We sell to inspection firms and research labs, and they keep asking for a bare tracked robot chassis to put their own masts, arms and sensors on. It works outdoors on gravel, mud and site roads in the rain, so IP54. We'd build about 60 a year, to order. It sits in the middle of the market: price matters, but a robot stranded on a slope costs us more than a few better parts.

It carries 80 kg, with the load's centre up to 100 mm above the deck. It must climb 30° slopes and 100 mm kerbs, turn on the spot and do at least 0.9 m/s on the flat. Slowing to 0.5 m/s on anything steeper than 25° is fine. Keep it within 1,250 mm long, 1,000 wide and 420 high, under 120 kg without payload, with 90 mm clear under the body when it stands loaded. Customers' plates have six M6 holes, two across at 320 mm and three along at 225 mm. Some plates overhang the tracks, so keep everything that moves at least 25 mm below the deck. They also need 24 V at 5 A and a CAN connection.

Run it on 48 V, with 1,500 W of drive for the climbs and an hour and a half of steady driving per charge. It needs a stop button that works without software, it must hold itself on a slope with the power off, and we must be able to tow a dead one. A customer should be able to change a track without opening the body. We're a small sheet-metal and machining shop with one good welder, and at this volume there is no money for moulds or press tools.

**Design reasoning**

## What the slope and the kerb ask for

I budget 98 kg for the chassis, so 178 kg laden, or 1,746 N.

- **Climb at 30°:** 1,746 × sin 30° / 2 = 437 N a track. Rolling drag at a tenth of the ground load adds 75 N, which makes about 510 N.
- **Turning on the spot:** with 546 mm of ground contact, friction of 0.6 and tracks 684 mm apart, 1,746 × 0.6 × 546 / 4 / 684 = 209 N a track, plus drag. The slope decides the drive.
- **Wheels:** eight wheel pairs carry about 218 N each. I take 4 g for a hard landing, or 870 N a pair.

## Where the body goes

| Choice | Taken | Rejected, and why |
|---|---|---|
| Body | Between the tracks | Above them: tread top at 334 mm plus a 160 mm battery is 494 mm, over the 420 limit |
| Structure | Welded aluminium | Steel at two thirds of the thickness: about 31 kg of hull and frames becomes 60 kg, and the chassis 127 kg |
| Motors | Lengthwise, on right-angle reducers | In line with the sprocket: motor, brake and encoder are 207 mm and the coupling housing 90, against 231 mm of half-width, before any reducer |
| Road wheels | Sprung trailing arms | Fixed axles: a stone under one pair can put most of a side's 870 N on it |

The hull is 476 mm wide. One folded sheet makes nose, belly and tail, and two flat walls close it. This leaves the welder two long seams to close the shell, instead of a box of separate plates. The deck is at 365.5 mm and the tread top at 334, so an overhanging plate clears the belt by 31.5 mm.

## Track and side frames

The track is a bought corded rubber belt, 140 mm wide with 39 pitches of 60 mm. Its front ramp rises at 40° and stays straight to about 170 mm, so a 100 mm kerb meets the ramp. A pair of approach rollers backs the belt there.

Each side frame is two 5 mm plates, 46 mm apart, in line with the belt's guide horns. Wheels sit in pairs either side, so an evenly loaded pair doesn't twist its arm.

Six M10 standoffs hold each frame 76 mm off the hull. At 4 g a side carries 3.5 kN, or 580 N of shear per standoff. Held at both ends, each sees 580 × 38 = 22 N m and about 33 MPa at its tapped end. The belt's 66 mm overhang from their middles adds up to 2.1 kN along a standoff, or 9 MPa. Whether the screws' preload keeps the joints shut is to be worked out. Two cross tubes guide the frames on through holes with at least 3 mm of room. They don't locate them.

## Suspension and belt tension

Each arm is 115 mm long and gives its wheel 40 mm up and 15 mm down. A middle spring is compressed 13.7 mm at 21 N/mm, giving 287 N. Through levers of 59 and 83 mm that is 205 N at the wheel, close to its share. A 15 mm stone adds about 110 N.

The first and last arms get 45 N/mm springs, because they also bear the belt's pull. At the front, 300 N of belt tension lifts with 300 × sin 40° = 193 N.

The idler rides in a slide. A 13 N/mm spring, compressed 40 mm, pushes it with 520 N and holds about 300 N in the belt. If all wheels rise fully, the idler follows by an estimated 19 mm and about 150 N remain. A screw and lock nut set the spring.

## Drive

| Item | Needed | Given |
|---|---|---|
| Sprocket torque, 86 mm cord radius | 510 N × 0.086 = 44 N m | 2.4 × 25 × 0.9 = 54 N m, 108 peak |
| Reducer and coupling | 54, 108 peak | 110 N m reducer, whose short-term rating must be confirmed, as the 0.9 is a guess; 75 N m coupling, 150 peak |
| Outer 6205 bearing | 1.86 kN peak belt pull × 104.5 / 59 = 3.3 kN | Within its static rating of 7.8 kN |
| Brake, power off | 437 × 0.086 / 25 = 1.5 N m | 4 N m |

The peak belt pull is two runs at 300 N plus 108 / 0.086 = 1,256 N. Speed is 120 rpm × 0.54 m = 1.08 m/s. The housing carries the sprocket on its own bearings, so belt pull stays out of the reducer.

## Pieces and how they suit this shop

| Pieces | Material | Process and what it asks |
|---|---|---|
| Hull tub, walls, lid, skirts | 5052, 1.5 to 3 mm | Laser; all but the flat walls are folded, at an inner radius equal to thickness |
| Tubes, outriggers, beams, ledges | 6063 | Sawn stock, welded; outriggers are also milled |
| Frame plates | 6061, 5 mm | Laser; pin holes reamed in a jig |
| Wheels, rollers, sprockets, housings | 6061 | Turned from billet, then milled where needed |
| Tension slides | 6061 | Milled in three set-ups |
| Arms | S355 | Laser-cut plates and turned hubs, welded, then bored |
| Live axles; drive shafts | C45; 42CrMo4 | Turned, milled, ground |

Nothing that we make needs a mould or a press tool of its own. Tracks, dampers, springs, servo motors, reducers, couplings, bearings, battery and switchgear are bought.

## Power, stop and cables

The pack is 48 V, 30 Ah. Its 10 mm² leads run through a 60 A fuse, main switch and contactor to a dual motor driver. A converter supplies 24 V, and the payload socket has its own 6.3 A fuse. The stop button carries the coil supply. Pressing it opens the contactor, cuts the driver's enable input and applies both spring brakes with no software involved. A rear socket takes outside 24 V to free the brakes for towing.

Leads run in clips along the walls and through grommets in the electronics shelf. Foam under lid and panel is squeezed by a third against hard stops, and screws through the hull end in blind threads or lie behind seals.

## Assembly and service

1. Weld hull, lid and arms; bore the arms; coat.
2. Build each side frame on the bench, slide it over the cross tubes and bolt it from inside the empty hull.
3. Hang the geared motors, which would block those bolts if fitted earlier. Add final drives and sprockets.
4. Back the tension screws off, pull the idlers back, push the tracks on from the side, then fit outer wheels, rollers and skirts.
5. Fit battery, shelf, panel and lid.

A track change slackens the tension screw and removes one skirt with its posts, then the outer wheels and rollers. The hull stays shut.

## Check against the brief

| Target | Verdict |
|---|---|
| 1,250 × 1,000 × 420 mm | Met: 1,095 long (1,129 with the idler fully forward, and about 1,230 once the drives move back, see below), 892 over the skirt screws, 366 high laden and 381 with every arm at full droop |
| Under 120 kg | To be weighed: 98 budgeted, could reach about 108 |
| 80 kg on six M6 | Grid met; deck load to be tested |
| 90 mm under the body | Met standing: 104 under the hull, though skirts and axle nuts beside the tracks reach down to about 75. With every arm at full bump the 104 falls to 64 |
| Moving parts 25 mm below deck | Met with the belt taut: 31.5; its whip at speed is to be tested |
| 0.9 m/s | Met by calculation: 1.08 |
| 30° slope | Drive force met: 628 N against 510, or 540 at 108 kg. Stability missed in a stop while backing down, see below; grip and stability to be tested |
| 100 mm kerb | To be tested |
| Turn on the spot | Met by calculation at friction 0.6: 209 N and 87 N of drag a track, against 628 |
| 48 V, 1,500 W | Met for climbs: two 750 W motors |
| 1.5 hours | To be tested: 1,440 Wh / 700 W = 2.1 h |
| IP54 | To be tested |
| 24 V at 5 A, CAN | CAN met. The converter gives 10 A, and the payload fuse is 6.3 A, because a 5 A fuse carries less when warm; a steady 5 A in a warm hull is to be tested |
| Stop without software, hold, tow | Met by circuit and brake torque; test on blocks |
| Track change, hull shut | Hull stays shut; flexing the belt over the sprocket is to be tested |
| 60 a year, no moulds or press tools | None needed for what we make, but the longer belt must be one that a maker already moulds. The welder's hours are to be worked out |
| Mid-market price | Not costed; to be priced before release |

**Weak spots**

The model doesn't have one of the needed changes yet: its last wheels and drives are still in the old place.

- **Balance on a 30° climb.** The drives sit at the tail, so I estimate the laden centre at 320 mm up and 40 mm behind the middle of the ground contact. The slope shifts its line back by 320 × tan 30° = 185 mm, which leaves 273 − 40 − 185 = 48 mm. Starts must be gentle, payloads must not sit further back, and backing down needs its own test. A stop while backing down tips it if the centre rises about 2 mm, and 0.5 m/s holds energy for 13 mm. Before release the last wheels and the drives must move back until that rise exceeds 13 mm, which puts the wheels about 310 mm behind the centre instead of 233. The centre follows by about a quarter of the move, so this takes about 100 of the 121 mm of length to spare, and the centre must first be found by weighing. These sums leave out the springs: each degree that the tail sinks takes about 2 mm off the rise. That must be worked out too, and if the length left can't cover it, the last arms need stiffer springs. The belt's length, the side frames and the hull's tail must then be worked out for the new places.
- **Sudden stops downhill.** Nose down on 30°, the centre needs to rise only about 14 mm to go over the front wheels. Full speed holds energy for 59 mm, 0.5 m/s for 13 mm, and only part of that turns the robot. The 0.5 m/s limit is essential, so a tilt sensor on the electronics shelf reports the slope over CAN. On anything steeper than 25°, or when the sensor falls silent, the controller makes the motor driver hold the limit, whatever the operator asks for. At 25° the rise is about 25 mm, still under the 59, and each degree that the nose sinks on its springs takes 2 to 3 mm off either rise, so the share that turns the robot must be worked out. If that is over what is left, the brakes must come on more gently. Stops at that speed, and full-speed stops at 25°, must be tested both nose down and backing down, and so must the slowing down after a crest that is crossed at full speed.
- **Heat.** The sealed hull should shed the losses that come with about 700 W of steady drive. On long climbs the driver cuts back. How soon must be measured; if it could strand the robot, the motors or the driver, whichever runs hot, need a better heat path to the hull.
- **Idler room.** The slide has only 12 mm of rearward travel for fitting a track. If the belt won't pass the sprocket with that, the slots and the screw's travel must grow.

design.py (build123d, millimetres) builds the pieces and their assembly, and ends with product, the parts list, where each made piece names the folder of its shop programs. Its other words: bodies: what moves as one, the first standing still; joins: how the copies of a body hold; joints: a tree, each at 0 in the pose drawn; stops: copies that meet at the end of a range; loops: pins that close a linkage; couples: gears, screws, belts and cables; rolls: how it runs on the floor; springs: their two ends; cables: drawn only; order: each copy with the way it comes from, and how far; show: about six seconds of the product at work; along: threaded on before the wire is fixed; bends: pressed aside as the other moves; carries: the load of its use; yearly: how many are made in a year; spec: the ratings, loads, sizes and flows of such a product; drives: what moves each axis; tools: tool points with their payload. Part 1 of 4:

FILE: design.py
"""Tracked robot chassis: a welded aluminium hull between two sprung rubber tracks, driven from the rear."""
import math

from build123d import *

# x runs across, y rearward from the lid's front edge, z up from the ground. Pairs are (y, z) unless they say otherwise.

SIDES = (1, -1)
SIDE_NAMES = ("right", "left")
EDGE = 0.5  # lead-in on bores and ends
EDGE_BREAK = 0.3  # the programs take it off the cut edges of sheet that a hand meets; it is left undrawn
SLIP = 0.02  # comes off a shaft that slides into a reamed hole or a bearing
GRIP = 0.01  # k5, where a bearing's inner ring turns with its shaft
SEAT_GRIP = 0.02  # N7, round an outer ring that turns with its roller
SEAT_PLAY, END_FLOAT = 0.01, 0.15  # H7, round an outer ring that stands still, and its room to float along the seat
WELD_PLAY = 0.2  # of a cut hole round a tube or boss that is welded in
CLEAR = {3: 3.4, 4: 4.5, 5: 5.5, 6: 6.6, 8: 9, 10: 11}  # clearance holes
SEALED = {8: 8.5, 10: 10.5}  # clearance holes under bonded seals
PITCH = {3: 0.5, 4: 0.7, 5: 0.8, 6: 1, 8: 1.25, 10: 1.5, 12: 1.75}


def polar(centre, radius, angle):
    """The point at that radius and angle from centre."""
    return centre[0] + radius * math.cos(math.radians(angle)), centre[1] + radius * math.sin(math.radians(angle))


def heading(a, b):
    """The angle of the line from a to b."""
    return math.degrees(math.atan2(b[1] - a[1], b[0] - a[0]))


# Standard parts
CAP_HEADS = {4: (7, 4, 3), 5: (8.5, 5, 4), 6: (10, 6, 5), 8: (13, 8, 6), 10: (16, 10, 8)}  # ISO 4762: head, height, key
BUTTON_HEADS = {3: (5.7, 1.65, 2), 4: (7.6, 2.2, 2.5), 5: (9.5, 2.75, 3)}  # ISO 7380
HEX_HEADS = {10: (16, 6.4), 12: (18, 7.5)}  # ISO 4017: flats, height
LOCK_NUTS = {5: (8, 4.7, 6.2), 6: (10, 5.2, 7), 10: (16, 8.4, 11.4)}  # ISO 7040: flats, hexagon, overall
THIN_NUT = (18, 6)  # ISO 4035 M12
FLANGE_NUT = (18, 12, 16, 26, 2.5)  # DIN 6926 M12: flats, hexagon, overall, flange, its thickness
WASHER = (13, 20, 2)  # ISO 7092 M12
PLAIN_WASHERS = {5: (5.3, 10, 1), 6: (6.4, 12, 1.6), 10: (10.5, 20, 2)}  # ISO 7089
WAVE_WASHER = (6.4, 12, 0.5)  # DIN 137 M6
BONDED_SEALS = {8: (8.7, 10.6, 14, 1), 10: (10.7, 12.6, 16, 1.5)}  # inside of the lip, inside and outside of the ring, thickness
CLINCH_NUTS = {4: (5.4, 7.9, 2), 5: (6.4, 8.7, 2), 6: (8.75, 11.1, 4.1)}  # hole, body, height
BLIND_SHANK, BLIND_NUTS = 1.4, {4: (9.8, 7.1), 6: (12.7, 10)}  # closed-end clinch nuts: length, depth of thread
DOWEL = (6, 16)  # ISO 2338
STANDOFF_HOLE, STANDOFF_L = 4.2, 12
BEARINGS = {6001: (12, 28, 8, 17.1), 6202: (15, 35, 11, 21.4), 6004: (20, 42, 12, 27), 6205: (25, 52, 15, 33.6)}  # bore, outside, width, inner ring
BORE_CLIPS = {28: (29.4, 1.2), 35: (37, 1.5), 42: (44.5, 1.75), 52: (55, 2)}  # DIN 472: groove, thickness
SHAFT_CLIP = (23.9, 1.2)  # DIN 471 25: groove, thickness
CLIP_PLAY = 0.1
KEY = (8, 7, 25, 4)  # DIN 6885 A: width, height, length, depth in the shaft
MOTOR_KEY = (6, 6, 25, 3.5)

# Track
TRACK_X, TRACK_W, BELT_T, LINKS = 342, 140, 12, 39
CORD = 8  # the cords lie this far from the inner face
TREAD_H, BAR_L, BAR_TOP_W, BLOCK = 10, 17, 114, 30
FIRST_BAR = 46  # along the belt from the top of the idler
HORN_H, HORN_W, HORN_GAP, DRIVE_BAR_H, LUG_BASE, LUG_TOP = 18, 56, 18, 12, 26, 14  # guide horns and drive bars

# Wheels
IDLER, IDLER_D, IDLER_HOLE, IDLER_HOLE_R = (10, 241), 142, 28, 40
WHEEL_D, WHEEL_HOLE, WHEEL_HOLE_R, FIRST_WHEEL, WHEEL_PITCH = 130, 22, 39, 185, 182
WHEELS = [(FIRST_WHEEL + k * WHEEL_PITCH, TREAD_H + BELT_T + WHEEL_D / 2) for k in range(4)]
WHEEL_W, RIM_T, WEB_T, DISH, DISH_R, BOSS_D, BOSS_H, WHEEL_HOLES = 40, 4, 4, 11, 5, 30, 9, 6
WHEEL_IN = TRACK_W / 2 - WHEEL_W  # from the track's middle to a wheel
WEB_AT = WHEEL_W - DISH - WEB_T
BOSS_TOP = WHEEL_W - DISH + BOSS_H
AXLE_M, AXLE_END = 12, 88
JOURNAL_END = WHEEL_IN + BOSS_TOP - 4
BEARING_FACE = 19  # from the track's middle to the outer face of a hub bearing
WHEEL_SPACER_L = WHEEL_IN + WEB_AT - BEARING_FACE
WHEEL_SPACER_D, IDLER_SPACER_D = 21, 26
AXLE_COLLAR, AXLE_FLATS, FLATS_AT, FLATS_W = 5, {6202: 13, 6004: 17}, 45, 10  # collar over the journal; spanner flats under the outer spacer
ROLLER_D, ROLLER_W, ROLLER_HUB_D, ROLLER_RECESS_D, ROLLER_RECESS = 80, 20, 38, 62, 5
ROLLER_L, ROLLER_LIP, ROLLER_SPACER_D, ROLLER_SPACER_L = 37, 6, 16.5, 10
ROLLER_HOLLOW_D, ROLLER_HOLLOW, ROLLER_FILLET = 72, 11, 2  # in its back
ROLLER_M = 10
RETURN_ROLLERS = [(y, IDLER[1] + (IDLER_D - ROLLER_D) / 2) for y in (322, 683)]
RAMP = heading(IDLER, WHEELS[0]) + math.degrees(math.asin((IDLER_D - WHEEL_D) / 2 / math.dist(IDLER, WHEELS[0])))
APPROACH = polar(polar(IDLER, 122, RAMP), (IDLER_D - ROLLER_D) / 2 + 0.2, RAMP - 90)  # it presses on the belt
ROLLERS = [APPROACH, *RETURN_ROLLERS]
DRIVE, TEETH, SPROCKET_D, SPROCKET_W = (876, 170), 9, 156, 54  # as wide as the lugs, and the last road wheels swing past it
SPROCKET_T, SPROCKET_DISH, SPROCKET_RIB, RIM_BEVEL = 10, 104, 14, 1.5  # its web, the hollow each side, and the rib that runs between the horns
TOOTH_PLAY, TOOTH_MOUTH, TOOTH_FLOOR, TOOTH_ROOT, TOOTH_TIP = 1.5, 36, 22, 6, 3  # over a lug; widths and radii of a gap

# The belt runs clockwise over these wheels, seen from the right: straights, and the arc that follows each
WRAPS = [(IDLER, IDLER_D), (RETURN_ROLLERS[1], ROLLER_D), (DRIVE, SPROCKET_D), (WHEELS[3], WHEEL_D), (WHEELS[0], WHEEL_D)]
RUNS = [(heading(a, b) + math.degrees(math.asin((e - d) / 2 / math.dist(a, b))), math.sqrt(math.dist(a, b) ** 2 - (e - d) ** 2 / 4))
        for (a, d), (b, e) in zip(WRAPS, WRAPS[1:] + WRAPS[:1])]
TURNS = [(a[0] - b[0]) % 360 for a, b in zip(RUNS, RUNS[1:] + RUNS[:1])]
ARCS = [math.radians(turn) * (d / 2 + CORD) for turn, (_, d) in zip(TURNS, WRAPS[1:] + WRAPS[:1])]
LINK = (sum(length for _, length in RUNS) + sum(ARCS)) / LINKS


def on_belt(s):
    """The point of the belt's inner face s along the cords from the top of the idler, and the belt's heading there."""
    s %= LINKS * LINK
    for k, ((way, length), arc) in enumerate(zip(RUNS, ARCS)):
        (start, d), (end, e) = WRAPS[k], WRAPS[(k + 1) % len(WRAPS)]
        if s <= length:
            return polar(polar(start, d / 2, way + 90), s, way), way
        if s <= length + arc:
            way -= TURNS[k] * (s - length) / arc
            return polar(end, e / 2, way + 90), way
        s -= length + arc


LUGS = [on_belt(FIRST_BAR + k * LINK) for k in range(LINKS)]
PHASE = max(LUGS, key=lambda lug: lug[0][0])[1] + 90  # a gap of the sprocket faces the rearmost lug

# Suspension
ARM_L, ARM_SLOPE, ARM_T, ARM_GAP, ARM_WAIST, ARM_EYE = 115, 44, 5, 15, 26, 60
PIVOTS = [polar(wheel, ARM_L, 180 - ARM_SLOPE) for wheel in WHEELS]
ARM_BOSS_D, ARM_BOSS_L, ARM_HUB_D, ARM_HUB_L, ARM_COLLAR, ARM_RIM = 26, 43, 42, 44, 2, 5
PIN_D, SPIGOT_D, PIN_M, PIN_THREAD, PIN_RELIEF = 16, 12, 10, 15, (7.7, 2.5)
BUSH = (18, 12, 24, 1)  # outside, length, flange, flange thickness
EYE_BOLT, TOP_BOLT = (8, 25, 6, 11), (12, 60, 10, 16)  # ISO 7379: shoulder, its length, thread, its length
SHOULDER_HEADS = {8: (13, 5.5, 4, 3.3), 12: (18, 8, 6, 4.9)}  # head, height, key, socket
SHOULDER_NECKS, SHOULDER_RELIEF = {8: (4.58, 2.6), 12: (7.91, 3)}, 2  # a washer under the nut takes up most of the neck
DAMPER_L, DAMPER_STROKE, DAMPER_D, DAMPER_ROD, DAMPER_BORE, DAMPER_BARREL = 150, 36, 24, 8, 18, 66
LOW_EYE_W, TOP_EYE_W, TOP_SEAT, LOW_SEAT, SEAT_D, SEAT_T, PISTON, GLAND = 14, 25, 18, 32, 42, 4, 8, 6
BUMP_H = 30  # it bears over the last 14 mm of the stroke, from 15 mm of rise at the wheel
SPRING_D, SPRING_FREE = 40, 102
MIDDLE_SPRING, END_SPRING = (5, 8, 21), (6, 8.5, 45)  # wire, coils, N/mm; the end arms also bear the belt's pull and the pitching
END_ARMS, MIDDLE_ARMS = (0, 3), (1, 2)
DAMPER_TOP = (122, 72)  # from the arm's pivot
TOP_EYES = [(y + DAMPER_TOP[0], z + DAMPER_TOP[1]) for y, z in PIVOTS]
LOW_EYES = [polar(pivot, ARM_EYE, -ARM_SLOPE) for pivot in PIVOTS]
DAMPER_FITTED, DAMPER_LEAN = math.dist(LOW_EYES[0], TOP_EYES[0]), heading(LOW_EYES[0], TOP_EYES[0])
SPRING_L = DAMPER_FITTED - TOP_SEAT - LOW_SEAT


def swing(length):
    """How far an arm has risen, in degrees, when its damper has that length."""
    reach = math.hypot(*DAMPER_TOP)
    between = math.acos((reach ** 2 + ARM_EYE ** 2 - length ** 2) / (2 * reach * ARM_EYE))
    return heading((0, 0), DAMPER_TOP) - math.degrees(between) + ARM_SLOPE


DROOP, BUMP = swing(DAMPER_L), swing(DAMPER_L - DAMPER_STROKE)  # 15 down and 40 up at the wheel

# Tensioner: the jack screw carries a seat, and a spring between seat and slide keeps the belt tight as the wheels rise
SLIDE_H, SLIDE_TAIL, TONGUE_FROM, SLIDE_SLOT, THROAT, SLIDE_PLAY = 60, 55, 24, 36, 30, 0.4
SLIDE_CHIN, CHIN_SLOPE, POCKET_D, POCKET_FLOOR = 41, 20, 33, 26
TENSION, JACK_TRAVEL, RECOIL = (-34, 12), (-12, 9), 3  # the slots, the screw, and how far the idler gives before it meets the seat's nose
TAKE_UP_D, TAKE_UP_L, TAKE_UP_FREE, TAKE_UP_SPRING = 32, 56, 96, (4, 10, 13)  # 520 N as set, for 300 N in the belt
NOSE_D, NOSE_L, SEAT_FLANGE, SEAT_SOCKET = 22, TAKE_UP_L - RECOIL, 6, (12.2, 15)
JACK_M, JACK_L, JACK_BLOCK, TENON, TENON_AHEAD, MORTISE_PLAY = 12, 60, (16, 35), (8, 24), 3, 0.3
JACK_DROP = 20  # below the idler's axis, where the spring balances the belt's downward pull on the tongues
JACK = (116, IDLER[1] - JACK_DROP)
TAKE_UP_FROM = IDLER[0] + POCKET_FLOOR
TAKE_UP_TO = TAKE_UP_FROM + TAKE_UP_L

# Side frames
FRAME_GAP, FRAME_T = 46, 5
FRAME_OUT, SLIDE_W = FRAME_GAP / 2 + FRAME_T, FRAME_GAP - SLIDE_PLAY
# The plates lie in line with the guide horns: 9 mm clear where a roller holds the belt, 17 under the top spans and over 30 behind the ramp's
FRAME_OUTLINE = [(-10, 277), (296, 277), (310, 284), (334, 284), (348, 277), (657, 277), (671, 284), (688, 284), (720, 262), (778, 250), (788, 240), (788, 212),
                 (668, 149), (630, 149), (620, 154), (495, 154), (485, 149), (448, 149), (438, 154), (313, 154), (303, 149), (266, 149), (256, 154), (135, 154),
                 (103, 126), (79, 126), (71, 135), (62, 172), (40, 196), (-10, 208)]
FRAME_WINDOWS = [((250, 198), (48, 40)), ((368, 198), (120, 48)), ((540, 186), (40, 30)), ((650, 220), (70, 50))]  # mud falls out here
SPANNER_WINDOW = [(123, 188), (168, 188), (168, 226), (146, 226), (134, 246), (123, 246)]  # for an 18 mm spanner on jack screw and nut
TUBES, TUBE_D, TUBE_WALL, TUBE_END, TUBE_PLAY = [(160, 251), (512, 251)], 35, 5, 383, 0.5
TUBE_HOLE, TUBE_SLOT = 38, 4  # the standoffs locate and carry a frame; its holes leave the welded tubes room
OUTRIGGER, OUTRIGGER_WALL, OUTRIGGER_TILT = 90, 3, 20
OUTRIGGER_RELIEF = (30, 24)  # its top corner is cut away under the belt: across, and from the wall
FRAME_BOLTS = [polar(TUBES[k], 37, angle) for k, angle in ((0, 158), (0, 245), (1, 245))]  # their standoffs lie in corners of the outriggers
STANDOFFS = PIVOTS[1:] + FRAME_BOLTS
PEGS, PEG_D, PEG_L, POST_D = [(263, 255), (470, 255)], 16, 28, 20
PEG_NECK, PEG_NECK_AT = (13, 3), 4
STANDOFF_FLATS, STANDOFF_TAP = 19, 22

# Skirts
SKIRT_X, SKIRT_T, SKIRT_TOP, SKIRT_FLANGE, SKIRT_NOTCH = 443, 3, 275, 18, 7
SKIRT_SPAN, SKIRT_NOTCHES = (40, 678), [(235, 378), (595, 678)]
SKIRT_BOTTOM, ARCH_R = 75, 30
SKIRT_FRONT, SKIRT_REAR = [(14, 195), (148, SKIRT_BOTTOM)], [(767, SKIRT_BOTTOM), (876, 136), (870, 213)]
FIRST_SLOT, SLOT_PITCH, SLOT_W, SLOT_LENGTHS, SLOT_SLOPE = (112, 241), 62, 14, (108, 56), 40
SKIRT_SCREWS = [(191, 255), (196, 200), (599, 255), (575, 200)]
SKIRT_POSTS = [*SKIRT_SCREWS, (775, 220)]  # the last has no screw and backs the long tail
SKIRT_SPACER_L = SKIRT_X - SKIRT_T - TRACK_X - FRAME_OUT

# Hull
HULL_X, HULL_T, RIM_Z, BELLY_Z, LEDGE_W = 238, 3, 357, 104, 20
INSIDE_X, FLOOR_Z = HULL_X - HULL_T, BELLY_Z + HULL_T
NOSE = [(3, RIM_Z), (-21, 246), (70, BELLY_Z)]
TAIL = [(925, BELLY_Z), (964, 190), (944, RIM_Z)]
LEDGE_SPAN = (NOSE[0][0] + LEDGE_W, TAIL[2][0] - LEDGE_W)
LEDGE_GAP = 0.75  # from each end of a side ledge to the tub's own ledge; the weld fills it and is ground flush under the gasket
LEDGE_L = LEDGE_SPAN[1] - LEDGE_SPAN[0] - 2 * LEDGE_GAP
OUTRIGGER_L = TRACK_X - FRAME_OUT - HULL_X
PLUG_HOLE, PLUG_GRIP, NOSE_HOLE_X, NOSE_HOLE_DOWN = 6, 1.12, 140, 90  # the grip is a plug's size over that of its hole
WALL_HOLES = [(y, 324) for y in (104, 540, 790)]
PORTS, PORT_HOLE = [(y - 57, 302) for y, _ in TUBES], 10  # plugged, ahead of each outrigger
TOW_X, TOW_T, TOW_ROOT, TOW_NOSE, TOW_EYE, TOW_EYE_D = 175, 6, (16, 150), [(1012, 225), (1012, 300)], (990, 262), 22
DOUBLER_T = 4
DOUBLER_X = INSIDE_X - DOUBLER_T
DOUBLER_OUTLINE = [(100, 292), (100, 195), (255, 140), (790, 140), (835, 111), (910, 111), (937, 155), (937, 229), (820, 229), (795, 195), (575, 195), (550, 292),
                   (474, 292), (440, 195), (250, 195), (200, 292)]
FOAM_T, FOAM_GAP, GASKET_W, REST_W = 6, 4, 8, 8  # foam under lid and battery, squeezed by a third
LID_T, LID_L, LID_PLAY, LID_SIDE, LID_BEVEL = 1.5, 947, 1, 21, (26, 13)
LID_X, LID_TOP = HULL_X + LID_PLAY + LID_T, RIM_Z + FOAM_GAP + LID_T
FRONT_LIP, FRONT_LIP_ANGLE = 8, 78
REAR_LIP, REAR_LIP_ANGLE = 20, 55
LID_CORNER = 4  # relief where two bends meet
LID_SCREWS, LID_HOLE = [(78 + 267 * k, 349) for k in range(4)], 6
LID_BOSS, BOSS_TAP, BOSS_DRILL = (20, 12), 13, 16  # blocks under the ledges take the lid's screws
DECK, DECK_T, DECK_R, DECK_HOLE_X, BEAM_PITCH, DECK_HOLE = (474, 942), 3, 22, 160, 225, 7.5
DECK_M = 6  # a free blind thread under each hole of the deck takes the payload
BEAMS = [LID_L / 2 + k * BEAM_PITCH for k in (-1, 0, 1)]
BEAM, BEAM_WALL, BEAM_L, BEAM_HOLE = 25, 3, 426, 14
END_BEAMS = [LEDGE_SPAN[0] + 16, LEDGE_SPAN[1] - 16]  # they hold the lid's ends flat on the gasket

# Final drive, whose places are x
SHAFT_D, SHAFT_FROM, COLLAR_D, COLLAR_FROM, HUB_FROM, SHAFT_TO, END_TAP = 25, 196, 30, 304, 318, 355, 24
HOUSING_FROM, HOUSING_TO, HOUSING_D, HOUSING_LIP, HOUSING_LIP_D = 226, 316, 64, 4, 45
FLANGE_D, FLANGE_T, FLANGE_PCD, FLANGE_BOLTS, DRIVE_SPIGOT = 128, 12, 104, 6, 82
INNER_BEARING = HOUSING_FROM + HOUSING_LIP
OUTER_BEARING = COLLAR_FROM - BEARINGS[6205][2]
SEAL_D, SEAL_W, SEAL_FROM = 55, 7, 309
O_RING, O_GROOVE = (118, 2), (2.8, 1.5)  # outside the ring of screws
HUB_D, HUB_FLANGE_D, HUB_FLANGE_T, HUB_TO, HUB_PCD, HUB_BOLTS = 40, 76, 10, 356, 58, 6
END_WASHER = (10.5, 36, 5)
COUPLING_D, COUPLING_HUB_L, COUPLING_GAP, COUPLING_AT, SET_SCREW, SET_SCREW_AT = 55, 30, 18, 186, (5, 10), 19  # jaw coupling, size 24/28
JAWS, JAW_ANGLE, JAW_ROOT, JAW_PLAY, SPIDER_BORE = 4, 26, 34, 2, 27
BELL_FROM, BELL_D, BELL_FLOOR, BELL_FLANGE_D, BELL_FLANGE_T = 141, 92, 10, 120, 14
BELL_DOWELS, BELL_SCREWS, DOWEL_OUT, HEAD_POCKET = (30, 150), (90, 270), 6, (10, 6)  # angles in the ring of screws; the two heads clock the housing
DRIVE_HOLE = DRIVE_SPIGOT + 1.5
KEYS_AT = (162, 211, 337)

# Geared motor
REDUCER, REDUCER_L, REDUCER_NECK, REDUCER_PILOT, REDUCER_PCD, REDUCER_SHAFT, RATIO = 90, 130, 100, (60, 4), 70, 38, 25
MOTOR_X = BELL_FROM - REDUCER_L + REDUCER / 2
MOTOR_Y = DRIVE[0] - REDUCER_NECK
MOTOR, MOTOR_L, MOTOR_FLANGE, MOTOR_PILOT, MOTOR_PCD, MOTOR_SHAFT = 80, 135, 8, (70, 3), 90, (19, 35)  # 80 frame servo flange
ROTOR_D, ROTOR_SPAN, TAIL_SHAFT, MOTOR_SOCKET = 44, (-112, -22), 14, 31
BRAKE_D, BRAKE_L, BRAKE_DISC, ENCODER_D, ENCODER_L = 76, 42, (60, 6), 48, 30
MOTOR_NM, MOTOR_RPM, EFFICIENCY = 2.4, 3000, 0.9

# Battery and electrics, whose pairs on the floor and the shelf are (x, y)
BATTERY, BATTERY_Y, TRAY_T, TRAY_WALL = (350, 250, 160), 330, 2, 25
PAD, TRAY_WINDOW, HANDLE, HANDLE_X, HANDLE_BAR = (340, 25), (290, 100), (130, 20, 36), 95, 8
TRAY_Z = FLOOR_Z + BEAM  # on the floor beams, well clear of a dent in the belly
BATTERY_Z = TRAY_Z + TRAY_T + FOAM_GAP
BATTERY_POSTS, POST_H, CHARGE_PORT = [(-110, 430), (55, 430)], 8, (140, 430)
STRAP_W, STRAP_PITCH, STRAP_STUD_X, STRAP_END = 30, 140, 195, 207
FLOOR_BEAMS = [BATTERY_Y + (k - 0.5) * STRAP_PITCH for k in range(3)]
STRAP_STUDS = [(side * STRAP_STUD_X, y) for y in FLOOR_BEAMS[:2] for side in SIDES]
RAIL, RAIL_WALL, RAIL_SPAN, RAIL_Z = (40, 25), 3, (590, 790), 245
SHELF, SHELF_Y, SHELF_T, SHELF_SCREW_X, SHELF_SCREW_Y = (426, 260), 710, 4, 204, (605, 775)
SHELF_Z = RAIL_Z + SHELF_T
SHELF_SCREWS = [(side * SHELF_SCREW_X, y) for side in SIDES for y in SHELF_SCREW_Y]
GROMMETS, GROMMET_HOLE = [(side * 148, MOTOR_Y - MOTOR_SOCKET) for side in SIDES], 20
FOOT_T = 4  # of the units on the shelf
DRIVER, DRIVER_AT, DRIVER_HOLES, DRIVER_STRIP = (130, 190, 50), (0, 690), [(x, y) for x in (-55, 55) for y in (-88, 88)], (20, 140, 24)
CONTACTOR, CONTACTOR_AT, CONTACTOR_HOLES, CONTACTOR_STUD = (40, 58), (-115, 640), [(0, -28), (0, 28)], 10
CONVERTER, CONVERTER_AT, CONVERTER_HOLES = (74, 60, 32), (120, 800), [(-44, 0), (44, 0)]
RECEIVER, RECEIVER_AT, RECEIVER_HOLES = (45, 28, 16), (140, 700), [(0, -21), (0, 21)]
RESISTOR, RESISTOR_AT, RESISTOR_HOLES = (16, 28, 14), (-175, 640), [(-14, 0), (14, 0)]
RELAY, RELAY_AT, RELAY_HOLES = (20, 28, 24), (-175, 700), [(0, -21), (0, 21)]
FUSE_BOX, FUSE_BOX_AT, FUSE_BOX_HOLES = (40, 20, 22), (-20, 815), [(-27, 0), (27, 0)]
TILT, TILT_AT, TILT_HOLES = (26, 48, 15), (82, 716), [(0, -28), (0, 28)]
UNIT_SCREWS = [(at[0] + x, at[1] + y) for at, holes in ((DRIVER_AT, DRIVER_HOLES), (CONTACTOR_AT, CONTACTOR_HOLES), (CONVERTER_AT, CONVERTER_HOLES),
                                                        (RECEIVER_AT, RECEIVER_HOLES), (RESISTOR_AT, RESISTOR_HOLES), (FUSE_BOX_AT, FUSE_BOX_HOLES),
                                                        (RELAY_AT, RELAY_HOLES), (TILT_AT, TILT_HOLES)) for x, y in holes]
BOARD, BOARD_T, BOARD_AT, BOARD_HOLE = (100, 70), 1.6, (140, 630), 3.2
BOARD_HOLES = [(x, y) for x in (-45, 45) for y in (-30, 30)]
BOARD_SCREWS = [(BOARD_AT[0] + x, BOARD_AT[1] + y) for x, y in BOARD_HOLES]
BOARD_Z = RAIL_Z + STANDOFF_L
BOARD_PLUGS = {"J1": (-31, 27), "J2": (-18, 27), "J3": (-32, -27), "J4": (-18, -27), "J5": (-4, -27), "J6": (6, 27), "J7": (26, -27), "J8": (26, 27), "J10": (10, -27)}
CLIP_D, CLIP_W, CLIP_T, CLIP_DROP = 8, 12, 1, 13
CLIP_X = INSIDE_X - CLIP_T - CLIP_D / 2

# Rear panel, whose pairs lie on the panel as seen from behind
PANEL, PANEL_T, PANEL_DOWN, PANEL_OPENING = (310, 116), 3, 82, (270, 76)
GASKET_T, GASKET_GAP, PANEL_SPACER_D = 3, 2, 8  # foam, squeezed by a third when the panel meets its spacers
PANEL_SCREWS = [(x, y) for x in (-146, 0, 146) for y in (-49, 49)]
TAIL_SLOPE = heading(TAIL[2], TAIL[1])
TAIL_FACE = Plane((0, *polar(TAIL[2], PANEL_DOWN, TAIL_SLOPE)), x_dir=(-1, 0, 0), z_dir=(0, *polar((0, 0), 1, TAIL_SLOPE + 90)))
PANEL_FACE = TAIL_FACE.offset(GASKET_GAP + PANEL_T)
NOSE_SLOPE = heading(NOSE[1], NOSE[2])
NOSE_FACE = Plane((0, *polar(NOSE[1], NOSE_HOLE_DOWN, NOSE_SLOPE)), x_dir=(1, 0, 0), z_dir=(0, *polar((0, 0), 1, NOSE_SLOPE - 90)))
STOP_AT, STOP_D, STOP_TRAVEL, STOP_DEEP = (20, 0), 22, 5, 47
SWITCH_AT, SWITCH_D, SWITCH_DEEP, SWITCH_STUD = (95, 0), 22, 48, 12
GAUGE_AT, GAUGE_D, GAUGE_DEEP = (-50, 15), 30, 25
CHARGE_AT, CHARGE_D, SOCKET_DEEP = (-100, 18), 20, 18
DATA_AT, PAYLOAD_AT, RELEASE_AT, DATA_D = (-99, -21), (-70, -21), (-16, -21), 16
HOLDER_AT, HOLDER_D = (-43, -21), 12
AERIAL_AT, AERIAL_D, AERIAL_L = (-126, -24), 8, 85
PANEL_UNITS = [(STOP_AT, STOP_D), (SWITCH_AT, SWITCH_D), (GAUGE_AT, GAUGE_D), (CHARGE_AT, CHARGE_D), (DATA_AT, DATA_D), (AERIAL_AT, AERIAL_D),
               (PAYLOAD_AT, DATA_D), (RELEASE_AT, DATA_D), (HOLDER_AT, HOLDER_D)]
PANEL_PLAY, UNIT_SEAL_T, UNIT_SEAL_GAP = 0.3, 1.2, 1


# ---------------------------------------------------------------- features

def barrel(d, z0, z1, mode=Mode.ADD):
    """A cylinder on the z axis."""
    with Locations((0, 0, (z0 + z1) / 2)):
        Cylinder(d / 2, abs(z1 - z0), mode=mode)


def bore(d, z0, z1):
    barrel(d, z0, z1, Mode.SUBTRACT)


def slab(x, y, z0, z1, mode=Mode.ADD):
    """A block on the z axis."""
    with Locations((0, 0, (z0 + z1) / 2)):
        Box(x, y, abs(z1 - z0), mode=mode)


def hexagon(flats, z0, z1, mode=Mode.ADD):
    with BuildSketch(Plane.XY.offset(z0)) as section:
        RegularPolygon(flats / 2, 6, major_radius=False)
    extrude(section.sketch, amount=z1 - z0, mode=mode)


def rims(*places):
    """The round edges about the z axis at these (diameter, z)."""
    return [e for e in edges().filter_by(GeomType.CIRCLE)
            if any(abs(e.radius - d / 2) < 1e-3 and (e.arc_center - Vector(0, 0, z)).length < 1e-3 for d, z in places)]


def holes(d, places):
    """Round holes in a sketch."""
    with Locations(*places):
        Circle(d / 2, mode=Mode.SUBTRACT)


def ring_of(centre, d, count, start=0):
    return [polar(centre, d / 2, start + 360 * k / count) for k in range(count)]


def bearing_seat(d, floor, mouth):
    """The bore for two outer rings, with a lead-in at its mouth."""
    bore(d, floor, mouth)
    chamfer(rims((d, mouth)), EDGE)


def clip_groove(seat, z, way):
    """The groove of a DIN 472 circlip that lies against a bearing's face at z."""
    groove, thickness = BORE_CLIPS[seat]
    bore(groove, z, z + way * (thickness + CLIP_PLAY))


def keyseat(d, z, key=KEY):
    """The seat of a DIN 6885 A key in a shaft, toward +x."""
    with BuildSketch(Plane.YZ.offset(d / 2 - key[3])) as seat:
        with Locations((0, z)):
            SlotOverall(key[2], key[0], rotation=90)
    extrude(seat.sketch, amount=key[1], mode=Mode.SUBTRACT)


def keyway_depth(d, key=KEY):
    return d / 2 - key[3] + key[1] + 0.3


def keyway(d, z0, z1, key=KEY):
    """The keyway of a hub, toward +x."""
    with Locations((keyway_depth(d, key) / 2, 0, 0)):
        slab(keyway_depth(d, key), key[0], z0, z1, Mode.SUBTRACT)


def strip(path, t):
    """The section of a sheet that lies to the left of path, bent at an inner radius of its thickness t."""
    points = [Vector(p) for p in path]
    ways = [(b - a).normalized() for a, b in zip(points, points[1:])]
    lefts = [Vector(-w.Y, w.X) for w in ways]
    inner = [p + (a + b) * (t / (1 + a.dot(b))) for p, a, b in zip(points, lefts[:1] + lefts, lefts + lefts[-1:])]
    with BuildSketch() as section:
        Polygon(*points, *inner[::-1], align=None)
        for k in range(1, len(points) - 1):
            tight, wide = (inner[k], points[k]) if ways[k - 1].cross(ways[k]).Z > 0 else (points[k], inner[k])
            fillet(section.vertices().sort_by_distance(tight)[0], t)
            fillet(section.vertices().sort_by_distance(wide)[0], 2 * t)
    return section.sketch


# ---------------------------------------------------------------- hull

def make_hull_tub():
    """Nose, belly and tail in one sheet, with a ledge for the lid at each end."""
    with BuildPart() as tub:
        extrude(Plane.YZ * strip([(LEDGE_SPAN[0], RIM_Z), *NOSE, *TAIL, (LEDGE_SPAN[1], RIM_Z)], HULL_T), amount=INSIDE_X, both=True)
        with BuildSketch(NOSE_FACE):
            with GridLocations(2 * NOSE_HOLE_X, 0, 2, 1):
                Circle(PLUG_HOLE / 2)
        extrude(amount=-HULL_T, mode=Mode.SUBTRACT)
        with BuildSketch(TAIL_FACE):
            RectangleRounded(*PANEL_OPENING, 8)
            with Locations(*PANEL_SCREWS):
                Circle(CLINCH_NUTS[4][0] / 2)
        extrude(amount=-HULL_T, mode=Mode.SUBTRACT)
    return tub.part


def on_flange(centre, angles):
    return [polar(centre, FLANGE_PCD / 2, angle) for angle in angles]


def mounting_holes(tube_play):
    """What wall and doubler share: cross tubes, frame screws and the final drive."""
    holes(TUBE_D + tube_play, TUBES)
    holes(SEALED[10], STANDOFFS)
    holes(DRIVE_HOLE, [DRIVE])
    holes(CLEAR[8], ring_of(DRIVE, FLANGE_PCD, FLANGE_BOLTS))
    holes(CLEAR[DOWEL[0]], on_flange(DRIVE, BELL_DOWELS))
    holes(CLEAR[5], on_flange(DRIVE, BELL_SCREWS))


def make_hull_wall():
    with BuildPart() as wall:
        with BuildSketch() as outline:
            Polygon(*NOSE, *TAIL, align=None)
            fillet(outline.vertices(), 2 * HULL_T)
            mounting_holes(WELD_PLAY)
            holes(CLEAR[5], LID_SCREWS)
            holes(PORT_HOLE, PORTS)
            holes(PLUG_HOLE, WALL_HOLES)
        extrude(amount=HULL_T / 2, both=True)
    return wall.part


def make_doubler():
    with BuildPart() as doubler:
        with BuildSketch() as outline:
            Polygon(*DOUBLER_OUTLINE, align=None)
            fillet(outline.vertices(), 10)
            mounting_holes(TUBE_PLAY)
        extrude(amount=DOUBLER_T / 2, both=True)
    return doubler.part


def make_lid_ledge():
    with BuildPart() as ledge:
        Box(LEDGE_W, LEDGE_L, HULL_T)
    return ledge.part


BOSS_DROP = RIM_Z - HULL_T - LID_BOSS[1] / 2 - LID_SCREWS[0][1]


def make_lid_boss():
    """z = 0 lies on the wall, and z is the screw's axis."""
    with BuildPart() as boss:
        with Locations((0, BOSS_DROP, 0)):
            slab(*LID_BOSS, 0, LEDGE_W)
        bore(5, 0, BOSS_TAP)  # M5
        bore(5 - PITCH[5], 0, BOSS_DRILL)
    return boss.part


def make_tow_lug():
    """An eye for a shackle. The pair stands out beyond the controls, and meets a wall first."""
    with BuildPart() as lug:
        with BuildSketch() as outline:
            Polygon(*[polar(TAIL[2], down, TAIL_SLOPE) for down in TOW_ROOT], *TOW_NOSE, align=None)
            fillet(outline.vertices().group_by(Axis.X)[-1], 20)
            holes(TOW_EYE_D, [TOW_EYE])
        extrude(amount=TOW_T / 2, both=True)
    return lug.part


def make_lid_rest():
    """The lid and its payload bear on it, and not on the gasket."""
    with BuildPart() as rest:
        Box(REST_W, LEDGE_L, FOAM_GAP)
    return rest.part


def make_cross_tube():
    with BuildPart() as tube:
        barrel(TUBE_D, -TUBE_END, TUBE_END)
        bore(TUBE_D - 2 * TUBE_WALL, -TUBE_END, TUBE_END)
    return tube.part


def make_outrigger():
    """z = 0 lies on the wall."""
    across, start = OUTRIGGER_RELIEF
    corner = OUTRIGGER / 2
    with BuildPart() as outrigger:
        slab(OUTRIGGER, OUTRIGGER, 0, OUTRIGGER_L)
        slab(OUTRIGGER - 2 * OUTRIGGER_WALL, OUTRIGGER - 2 * OUTRIGGER_WALL, 0, OUTRIGGER_L, Mode.SUBTRACT)
        with BuildSketch(Plane.XY.offset(start)):
            Polygon((corner, corner - across), (corner, corner), (corner - across, corner), align=None)
        extrude(amount=OUTRIGGER_L, mode=Mode.SUBTRACT)
    return outrigger.part


RAIL_L = RAIL_SPAN[1] - RAIL_SPAN[0]
RAIL_HOLES = [(INSIDE_X - SHELF_SCREW_X, y - sum(RAIL_SPAN) / 2) for y in SHELF_SCREW_Y]


def make_shelf_rail():
    with BuildPart() as rail:
        with BuildSketch():
            Rectangle(RAIL[0], RAIL_WALL, align=Align.MIN)
            Rectangle(RAIL_WALL, RAIL[1], align=Align.MIN)
        extrude(amount=RAIL_L / 2, both=True)
        with Locations(*[(x, 0, z) for x, z in RAIL_HOLES]):
            Cylinder(CLINCH_NUTS[5][0] / 2, 2 * RAIL_WALL, rotation=(90, 0, 0), mode=Mode.SUBTRACT)
    return rail.part


DECK_HOLES = [(side * DECK_HOLE_X, y) for y in BEAMS for side in SIDES]


def make_lid():
    """A shallow pan, open side down; z = 0 is its top."""
    with BuildPart() as lid:
        sides = strip([(LID_X, -LID_SIDE), (LID_X, 0), (-LID_X, 0), (-LID_X, -LID_SIDE)], LID_T)
        extrude(Plane.XZ.offset(-LID_L / 2) * sides, amount=LID_L / 2 - LID_CORNER, both=True)
        lips = strip([polar((LID_L, 0), REAR_LIP, -REAR_LIP_ANGLE), (LID_L, 0), (0, 0), polar((0, 0), FRONT_LIP, 180 + FRONT_LIP_ANGLE)], LID_T)
        extrude(Plane.YZ * lips, amount=LID_X - LID_CORNER, both=True)
        with BuildSketch(Plane.YZ):
            Polygon((0, -LID_SIDE), (LID_BEVEL[0], -LID_SIDE), (0, LID_BEVEL[1] - LID_SIDE), align=None)
            with Locations(*[(y, z - LID_TOP) for y, z in LID_SCREWS]):
                Circle(LID_HOLE / 2)
        extrude(amount=LID_X, both=True, mode=Mode.SUBTRACT)
        with Locations(*DECK_HOLES):
            Hole(CLINCH_NUTS[DECK_M][0] / 2)
    return lid.part


def channel(length, hole, hole_x):
    """Its back lies at y = 0 and has two holes."""
    with BuildPart() as beam:
        with BuildSketch():
            Rectangle(BEAM, BEAM, align=(Align.CENTER, Align.MIN))
            with Locations((0, BEAM_WALL)):
                Rectangle(BEAM - 2 * BEAM_WALL, BEAM, align=(Align.CENTER, Align.MIN), mode=Mode.SUBTRACT)
        extrude(amount=length / 2, both=True)
        with Locations(*[(0, 0, side * hole_x) for side in SIDES]):
            Cylinder(hole / 2, 2 * BEAM_WALL, rotation=(90, 0, 0), mode=Mode.SUBTRACT)
    return beam.part


def make_lid_beam():
    return channel(BEAM_L, BEAM_HOLE, DECK_HOLE_X)


def make_floor_beam():  # stiffens the belly from wall to wall; two carry the battery on M6 clinch studs
    return channel(2 * INSIDE_X, 6, STRAP_STUD_X)


def make_deck_plate():
    with BuildPart() as deck:
        with BuildSketch():
            with Locations((0, LID_L / 2)):
                RectangleRounded(*DECK, DECK_R)
            holes(DECK_HOLE, DECK_HOLES)
        extrude(amount=DECK_T)
    return deck.part


def make_lid_gasket():  # very soft EPDM foam, 3 kPa at a third: the lid's own 70 N bring it down on its rests
    opening = (2 * (INSIDE_X - GASKET_W), LEDGE_SPAN[1] - LEDGE_SPAN[0] + 4)
    with BuildPart() as gasket:
        with BuildSketch():
            RectangleRounded(2 * INSIDE_X, opening[1] + 2 * GASKET_W, 5)
            RectangleRounded(*opening, 3, mode=Mode.SUBTRACT)
        extrude(amount=FOAM_T / 2, both=True)
    return gasket.part


def make_rear_panel():
    with BuildPart() as panel:
        with BuildSketch():
            RectangleRounded(*PANEL, 8)
            holes(CLEAR[4], PANEL_SCREWS)
            for at, d in PANEL_UNITS:
                holes(d + PANEL_PLAY, [at])
        extrude(amount=-PANEL_T)
    return panel.part


def make_panel_gasket():
    with BuildPart() as gasket:
        with BuildSketch():
            RectangleRounded(*PANEL, 8)
            RectangleRounded(*PANEL_OPENING, 8, mode=Mode.SUBTRACT)
            holes(PANEL_SPACER_D + 0.5, PANEL_SCREWS)
        extrude(amount=GASKET_T)
    return gasket.part


TRAY_HALF = BATTERY[1] / 2 + TRAY_T + 1


def make_battery_tray():
    with BuildPart() as tray:
        extrude(Plane.YZ * strip([(-TRAY_HALF, TRAY_WALL), (-TRAY_HALF, 0), (TRAY_HALF, 0), (TRAY_HALF, TRAY_WALL)], TRAY_T), amount=STRAP_END, both=True)
        with GridLocations(2 * STRAP_STUD_X, STRAP_PITCH, 2, 2):
            Hole(CLEAR[6] / 2)
        with BuildSketch():
            RectangleRounded(*TRAY_WINDOW, 15)
        extrude(amount=TRAY_T, mode=Mode.SUBTRACT)
    return tray.part


def make_battery_pad():
    with BuildPart() as pad:
        with BuildSketch():
            RectangleRounded(*PAD, 5)
        extrude(amount=FOAM_T / 2, both=True)
    return pad.part


def make_battery_strap():  # screwed home, it draws the battery into the pad
    x, z = BATTERY[0] / 2 + 1, FOAM_GAP + BATTERY[2]
    with BuildPart() as strap:
        extrude(Plane.XZ * strip([(-STRAP_END, 0), (-x, 0), (-x, z), (x, z), (x, 0), (STRAP_END, 0)], TRAY_T), amount=STRAP_W / 2, both=True)
        with GridLocations(2 * STRAP_STUD_X, 0, 2, 1):
            Hole(CLEAR[6] / 2)
    return strap.part


def make_shelf():  # it also cools the motor driver
    with BuildPart() as shelf:
        with BuildSketch():
            with Locations((0, SHELF_Y)):
                RectangleRounded(*SHELF, 8)
            holes(CLEAR[5], SHELF_SCREWS)
            holes(GROMMET_HOLE, GROMMETS)
            holes(4, UNIT_SCREWS)  # M4
            holes(STANDOFF_HOLE, BOARD_SCREWS)
        extrude(amount=SHELF_T)
    return shelf.part


def make_control_board():
    with BuildPart() as board:
        with BuildSketch():
            Rectangle(*BOARD)
            holes(BOARD_HOLE, BOARD_HOLES)
        extrude(amount=BOARD_T)
    return board.part


# ---------------------------------------------------------------- side frames and skirts

PIN_HOLES = PIVOTS + TOP_EYES + ROLLERS


def frame_outline():
    """What both plates of a side frame share."""
    with BuildSketch() as plate:
        Polygon(*FRAME_OUTLINE, align=None)
        fillet(plate.vertices(), 8)
        with Locations((IDLER[0] + TONGUE_FROM + TENSION[0], IDLER[1])):
            Rectangle(SLIDE_TAIL - TONGUE_FROM + TENSION[1] - TENSION[0], SLIDE_SLOT, align=(Align.MIN, Align.CENTER), mode=Mode.SUBTRACT)
            Rectangle(SLIDE_TAIL, THROAT, mode=Mode.SUBTRACT)
        with Locations((JACK[0] - TENON_AHEAD, JACK[1])):
            Rectangle(TENON[0] + MORTISE_PLAY, TENON[1] + MORTISE_PLAY, mode=Mode.SUBTRACT)
        for at, size in FRAME_WINDOWS:
            with Locations(at):
                RectangleRounded(*size, 12, mode=Mode.SUBTRACT)
        holes(SPIGOT_D, PIN_HOLES)
        holes(TUBE_HOLE, TUBES[:1])
        with Locations(TUBES[1]):
            SlotCenterToCenter(TUBE_SLOT, TUBE_HOLE, mode=Mode.SUBTRACT)
    return plate.sketch


def make_inner_plate():
    with BuildPart() as plate:
        with BuildSketch():
            add(frame_outline())
            holes(SPIGOT_D, PEGS)
            holes(SEALED[10], FRAME_BOLTS)
        extrude(amount=FRAME_T / 2, both=True)
    return plate.part


def make_outer_plate():
    with BuildSketch() as window:
        Polygon(*SPANNER_WINDOW, align=None)
        fillet(window.vertices(), 5)
    with BuildPart() as plate:
        with BuildSketch():
            add(frame_outline())
            holes(PEG_D, PEGS)
            holes(5, SKIRT_POSTS)  # for M5 clinch studs
            add(window.sketch, mode=Mode.SUBTRACT)
        extrude(amount=FRAME_T / 2, both=True)
    return plate.part


SPIGOT_END = FRAME_OUT - 0.5
PIN_RUN = 0.04  # play in the bushes


def make_cross_pin():  # carries the first arm, shut in between the plates
    with BuildPart() as pin:
        barrel(PIN_D - PIN_RUN, -FRAME_GAP / 2, FRAME_GAP / 2)
        barrel(SPIGOT_D - SLIP, -SPIGOT_END, SPIGOT_END)
        chamfer(rims(*[(d, way * z) for way in SIDES for d, z in ((PIN_D - PIN_RUN, FRAME_GAP / 2), (SPIGOT_D - SLIP, SPIGOT_END))]), EDGE)
    return pin.part


def threaded_pin(d, half, shank, shank_end, m, end):
    """A pin with a middle of diameter d, a shank each side of it and a thread on each end."""
    with BuildPart() as pin:
        barrel(d, -half, half)
        barrel(shank, -shank_end, shank_end)
        barrel(m, -end, end)
        chamfer(rims(*[(size, way * z) for way in SIDES for size, z in ((d, half), (shank, shank_end))]), EDGE)
        chamfer(rims((m, end), (m, -end)), 1)
    return pin.part


PIN_SHOULDER, PIN_END = FRAME_OUT - 1, FRAME_OUT + PIN_THREAD


def make_pivot_pin():
    with BuildPart() as pin:
        add(threaded_pin(PIN_D - PIN_RUN, FRAME_GAP / 2, SPIGOT_D - SLIP, PIN_SHOULDER, PIN_M, PIN_END))
        for way in SIDES:  # DIN 76 thread reliefs
            bore(PIN_M, way * PIN_SHOULDER, way * (PIN_SHOULDER + PIN_RELIEF[1]))
            barrel(PIN_RELIEF[0], way * PIN_SHOULDER, way * (PIN_SHOULDER + PIN_RELIEF[1]))
    return pin.part


ROLLER_NUT_AT = FRAME_OUT + 3 * ROLLER_SPACER_L + 2 * BEARINGS[6001][2]
ROLLER_SHOULDER = ROLLER_NUT_AT - 4


def make_roller_axle():
    return threaded_pin(PIN_D, FRAME_GAP / 2, SPIGOT_D - SLIP, ROLLER_SHOULDER, ROLLER_M, AXLE_END)


PEG_NECK_FROM = FRAME_OUT + PEG_NECK_AT


def make_peg_post():
    """Spaces the plates at their top; its end stands out through the outer plate."""
    with BuildPart() as post:
        barrel(POST_D, -FRAME_GAP / 2, FRAME_GAP / 2)
        barrel(SPIGOT_D - SLIP, -SPIGOT_END, 0)
        barrel(PEG_D - SLIP, 0, FRAME_OUT + PEG_L)
        chamfer(rims((SPIGOT_D - SLIP, -SPIGOT_END), (POST_D, -FRAME_GAP / 2), (POST_D, FRAME_GAP / 2), (PEG_D - SLIP, FRAME_OUT + PEG_L)), EDGE)
        bore(PEG_D, PEG_NECK_FROM, PEG_NECK_FROM + PEG_NECK[1])
        barrel(PEG_NECK[0], PEG_NECK_FROM, PEG_NECK_FROM + PEG_NECK[1])
    return post.part


def make_frame_standoff():
    with BuildPart() as standoff:
        hexagon(STANDOFF_FLATS, 0, OUTRIGGER_L)
        bore(PIN_M - PITCH[PIN_M], 0, OUTRIGGER_L)
        bore(PIN_M, 0, STANDOFF_TAP)
        bore(PIN_M, OUTRIGGER_L - STANDOFF_TAP, OUTRIGGER_L)
    return standoff.part


def make_right_skirt():
    """z = 0 is its outer face."""
    start, end = SKIRT_SPAN
    bend = SKIRT_TOP - 2 * SKIRT_T
    with BuildPart() as skirt:
        with BuildSketch() as outline:
            Polygon((start, bend), *SKIRT_FRONT, *SKIRT_REAR, (end, bend), align=None)
            fillet(outline.vertices().filter_by(lambda v: v.Y < bend), 4)
            holes(2 * ARCH_R, [(y, SKIRT_BOTTOM) for y, _ in WHEELS])
            holes(CLEAR[5], SKIRT_SCREWS)
            for k in range(10):
                length = SLOT_LENGTHS[k % 2]
                with Locations(polar((FIRST_SLOT[0] + k * SLOT_PITCH, FIRST_SLOT[1]), length / 2, -SLOT_SLOPE)):
                    SlotCenterToCenter(length, SLOT_W, rotation=-SLOT_SLOPE, mode=Mode.SUBTRACT)
        extrude(amount=-SKIRT_T)
        flange = strip([(SKIRT_TOP, -SKIRT_FLANGE), (SKIRT_TOP, 0), (bend - SKIRT_T, 0)], SKIRT_T)
        extrude(Plane.YZ.offset((start + end) / 2) * flange, amount=(end - start) / 2, both=True)
        for a, b in SKIRT_NOTCHES:  # clear of the return rollers' axles
            with Locations(((a + b) / 2, SKIRT_TOP, 0)):
                slab(b - a, 2 * SKIRT_T, -SKIRT_FLANGE, SKIRT_NOTCH - SKIRT_FLANGE, Mode.SUBTRACT)
    return skirt.part


def make_left_skirt():
    with BuildPart() as skirt:
        add(make_right_skirt())
        mirror(about=Plane.XY, mode=Mode.REPLACE)
    return skirt.part


# ---------------------------------------------------------------- arms, wheels and tensioners

def make_arm_plate():
    with BuildPart() as plate:
        with BuildSketch() as outline:
            Rectangle(ARM_L, ARM_WAIST, align=(Align.MIN, Align.CENTER))
            Circle(ARM_BOSS_D / 2 + ARM_RIM)
            with Locations((ARM_L, 0)):
                Circle(ARM_HUB_D / 2 + ARM_RIM)
            fillet(outline.vertices().filter_by(lambda v: abs(v.Y) > 1), 15)
            holes(ARM_BOSS_D + WELD_PLAY, [(0, 0)])
            holes(ARM_HUB_D + WELD_PLAY, [(ARM_L, 0)])
            holes(EYE_BOLT[0], [(ARM_EYE, 0)])
        extrude(amount=ARM_T / 2, both=True)
    return plate.part


def make_arm_boss():
    half = ARM_BOSS_L / 2
    with BuildPart() as boss:
        barrel(ARM_BOSS_D, -half, half)
        barrel(ARM_BOSS_D + 2 * ARM_COLLAR, -ARM_GAP / 2, ARM_GAP / 2)
        bore(BUSH[0], -half, half)
        chamfer(rims(*[(d, way * half) for d in (ARM_BOSS_D, BUSH[0]) for way in SIDES]), EDGE)
    return boss.part

LIP_STEP = 2.5  # how far the lip behind a bearing stands in


def make_arm_hub():
    half, seat = ARM_HUB_L / 2, BEARINGS[6202][1]
    with BuildPart() as hub:
        barrel(ARM_HUB_D, -half, half + 1)
        barrel(ARM_HUB_D + 2 * ARM_COLLAR, -ARM_GAP / 2, ARM_GAP / 2)
        bore(seat - 2 * LIP_STEP, -half, half)
        bearing_seat(seat + SEAT_PLAY, -BEARING_FACE - END_FLOAT, half + 1)
        clip_groove(seat, BEARING_FACE, 1)
        chamfer(rims((ARM_HUB_D, -half), (ARM_HUB_D, half + 1)), EDGE)
    return hub.part


def dished_wheel(d, hole, hole_r, axle):
    """z = 0 is the side toward the track's middle."""
    inside, face = d - 2 * RIM_T, WHEEL_W - DISH
    with BuildPart() as wheel:
        barrel(d, 0, WHEEL_W)
        bore(inside, 0, WEB_AT)
        bore(inside, face, WHEEL_W)
        barrel(BOSS_D, face, BOSS_TOP)
        bore(axle, 0, WHEEL_W)
        fillet(rims((inside, face), (BOSS_D, face), (inside, WEB_AT)), DISH_R)
        chamfer(rims((d, 0), (d, WHEEL_W)), 1)
        chamfer(rims((axle, WEB_AT)), EDGE)
        with PolarLocations(hole_r, WHEEL_HOLES):
            Hole(hole / 2)
    return wheel.part


def make_road_wheel():
    return dished_wheel(WHEEL_D, WHEEL_HOLE, WHEEL_HOLE_R, BEARINGS[6202][0])


def make_idler():
    return dished_wheel(IDLER_D, IDLER_HOLE, IDLER_HOLE_R, BEARINGS[6004][0])


def live_axle(bearing):
    """The bearings are pressed up to its collar. The flats hold it while the inner nut is tightened, and the inner wheel then holds it for the outer nut."""
    d, _, width, _ = BEARINGS[bearing]
    with BuildPart() as axle:
        barrel(d - SLIP, -JOURNAL_END, JOURNAL_END)
        barrel(d + GRIP, -BEARING_FACE, BEARING_FACE)
        barrel(d + AXLE_COLLAR, width - BEARING_FACE, BEARING_FACE - width)
        barrel(AXLE_M, -AXLE_END, AXLE_END)
        chamfer(rims((d - SLIP, JOURNAL_END), (d - SLIP, -JOURNAL_END)), EDGE)
        chamfer(rims((AXLE_M, AXLE_END), (AXLE_M, -AXLE_END)), 1.2)
        with GridLocations(AXLE_FLATS[bearing] + d, 0, 2, 1):
            slab(d, d, FLATS_AT - FLATS_W / 2, FLATS_AT + FLATS_W / 2, Mode.SUBTRACT)
    return axle.part


def make_wheel_axle():
    return live_axle(6202)


def make_idler_axle():
    return live_axle(6004)


SPACER_PLAY = 0.2


def spacer(shaft, d, length):
    with BuildPart() as sleeve:
        barrel(d, 0, length)
        bore(shaft + SPACER_PLAY, 0, length)
        chamfer(rims((d, 0), (d, length)), 0.3)
    return sleeve.part


def make_wheel_spacer():
    return spacer(BEARINGS[6202][0], WHEEL_SPACER_D, WHEEL_SPACER_L)


def make_idler_spacer():
    return spacer(BEARINGS[6004][0], IDLER_SPACER_D, WHEEL_SPACER_L)


def make_roller_spacer():
    return spacer(BEARINGS[6001][0], ROLLER_SPACER_D, ROLLER_SPACER_L)


def make_shaft_spacer():
    return spacer(SHAFT_D, 32, OUTER_BEARING - INNER_BEARING - BEARINGS[6205][2])


ROLLER_SEAT = 2 * BEARINGS[6001][2] + ROLLER_SPACER_L


def make_roller():
    """z = 0 is its outer face."""
    seat = BEARINGS[6001][1]
    with BuildPart() as roller:
        barrel(ROLLER_D, -ROLLER_W, 0)
        bore(ROLLER_RECESS_D, -ROLLER_RECESS, 0)
        bore(ROLLER_HOLLOW_D, -ROLLER_W, ROLLER_HOLLOW - ROLLER_W)
        barrel(ROLLER_HUB_D, -ROLLER_L, 0)
        bore(seat - 2 * LIP_STEP, -ROLLER_L, 0)
        bearing_seat(seat - SEAT_GRIP, -ROLLER_LIP, -ROLLER_L)
        clip_groove(seat, -ROLLER_LIP - ROLLER_SEAT, -1)
        fillet(rims(*[(d, -ROLLER_RECESS) for d in (ROLLER_RECESS_D, ROLLER_HUB_D)], *[(d, ROLLER_HOLLOW - ROLLER_W) for d in (ROLLER_HOLLOW_D, ROLLER_HUB_D)]), ROLLER_FILLET)
        chamfer(rims((ROLLER_D, 0), (ROLLER_D, -ROLLER_W)), 1.5)
        chamfer(rims((ROLLER_HUB_D, -ROLLER_L)), EDGE)
    return roller.part


TONGUE_H, TONGUE_END = SLIDE_SLOT - SLIDE_PLAY, FRAME_OUT - 0.5


def slide_outline():
    jaw = polar((0, 0), SLIDE_H / 2, -90 - CHIN_SLOPE)
    chin = polar(jaw, (SLIDE_CHIN + jaw[1]) / math.sin(math.radians(CHIN_SLOPE)), -CHIN_SLOPE)
    with BuildSketch() as outline:
        with BuildLine():
            Polyline(jaw, chin, (SLIDE_TAIL, -SLIDE_CHIN), (SLIDE_TAIL, SLIDE_H / 2), (0, SLIDE_H / 2))
            ThreePointArc((0, SLIDE_H / 2), (-SLIDE_H / 2, 0), jaw)
        make_face()
        fillet(outline.vertices().group_by(Axis.X)[-1], 2)
    return outline.sketch


def tongue_outline():
    with BuildSketch() as outline:
        with Locations(((TONGUE_FROM + SLIDE_TAIL) / 2, 0)):
            RectangleRounded(SLIDE_TAIL - TONGUE_FROM, TONGUE_H, 0.5)
    return outline.sketch


def make_tension_slide():
    seat, half = BEARINGS[6004][1], SLIDE_W / 2
    with BuildPart() as slide:
        extrude(slide_outline(), amount=half, both=True)
        extrude(tongue_outline(), amount=TONGUE_END, both=True)
        bore(seat - 2 * LIP_STEP, -half, half)
        bearing_seat(seat + SEAT_PLAY, -BEARING_FACE - END_FLOAT, half)
        clip_groove(seat, BEARING_FACE, 1)
        with Locations(Plane((0, -JACK_DROP, 0), z_dir=(1, 0, 0))):
            bore(POCKET_D, POCKET_FLOOR, SLIDE_TAIL)
    return slide.part


def make_spring_seat():
    """It rides on the jack screw's tip. z = 0 bears the spring, and the nose guides it and is the slide's back stop."""
    socket, deep = SEAT_SOCKET
    with BuildPart() as seat:
        barrel(TAKE_UP_D, 0, SEAT_FLANGE)
        barrel(NOSE_D, -NOSE_L, 0)
        bore(socket, SEAT_FLANGE - deep, SEAT_FLANGE)
        chamfer(rims((NOSE_D, -NOSE_L)), 1)
        chamfer(rims((TAKE_UP_D, SEAT_FLANGE)), EDGE)
    return seat.part


def make_jack_block():  # z is the jack screw's axis
    with BuildPart() as block:
        Box(FRAME_GAP, JACK_BLOCK[1], JACK_BLOCK[0])
        with Locations((0, 0, -TENON_AHEAD)):
            Box(2 * SPIGOT_END, TENON[1], TENON[0])
        Hole(JACK_M / 2)
    return block.part


# ---------------------------------------------------------------- final drive, where z is the place x in the product

def make_drive_housing():
    seat = BEARINGS[6205][1]
    groove = O_RING[0] + O_RING[1]
    with BuildPart() as housing:
        barrel(DRIVE_SPIGOT - 2 * SLIP, HOUSING_FROM, HULL_X)
        barrel(FLANGE_D, HULL_X, HULL_X + FLANGE_T)
        barrel(HOUSING_D, HULL_X, HOUSING_TO)
        bore(HOUSING_LIP_D, HOUSING_FROM, HOUSING_TO)
        bore(SEAL_D, SEAL_FROM, HOUSING_TO)
        chamfer(rims((SEAL_D, HOUSING_TO)), EDGE)
        bearing_seat(seat + SEAT_PLAY, INNER_BEARING - END_FLOAT, SEAL_FROM)
        clip_groove(seat, COLLAR_FROM, 1)
        fillet(rims((HOUSING_D, HULL_X + FLANGE_T)), 4)
        chamfer(rims((DRIVE_SPIGOT - 2 * SLIP, HOUSING_FROM), (FLANGE_D, HULL_X + FLANGE_T), (HOUSING_D, HOUSING_TO)), 1)
        with BuildSketch(Plane.XY.offset(HULL_X)):
            Circle((groove + O_GROOVE[0]) / 2)
            Circle((groove - O_GROOVE[0]) / 2, mode=Mode.SUBTRACT)
        extrude(amount=O_GROOVE[1], mode=Mode.SUBTRACT)
        with PolarLocations(FLANGE_PCD / 2, FLANGE_BOLTS):
            bore(SEALED[8], HULL_X, HULL_X + FLANGE_T)
        with Locations(*on_flange((0, 0), BELL_SCREWS)):
            bore(HEAD_POCKET[0], HULL_X, HULL_X + HEAD_POCKET[1])
    return housing.part
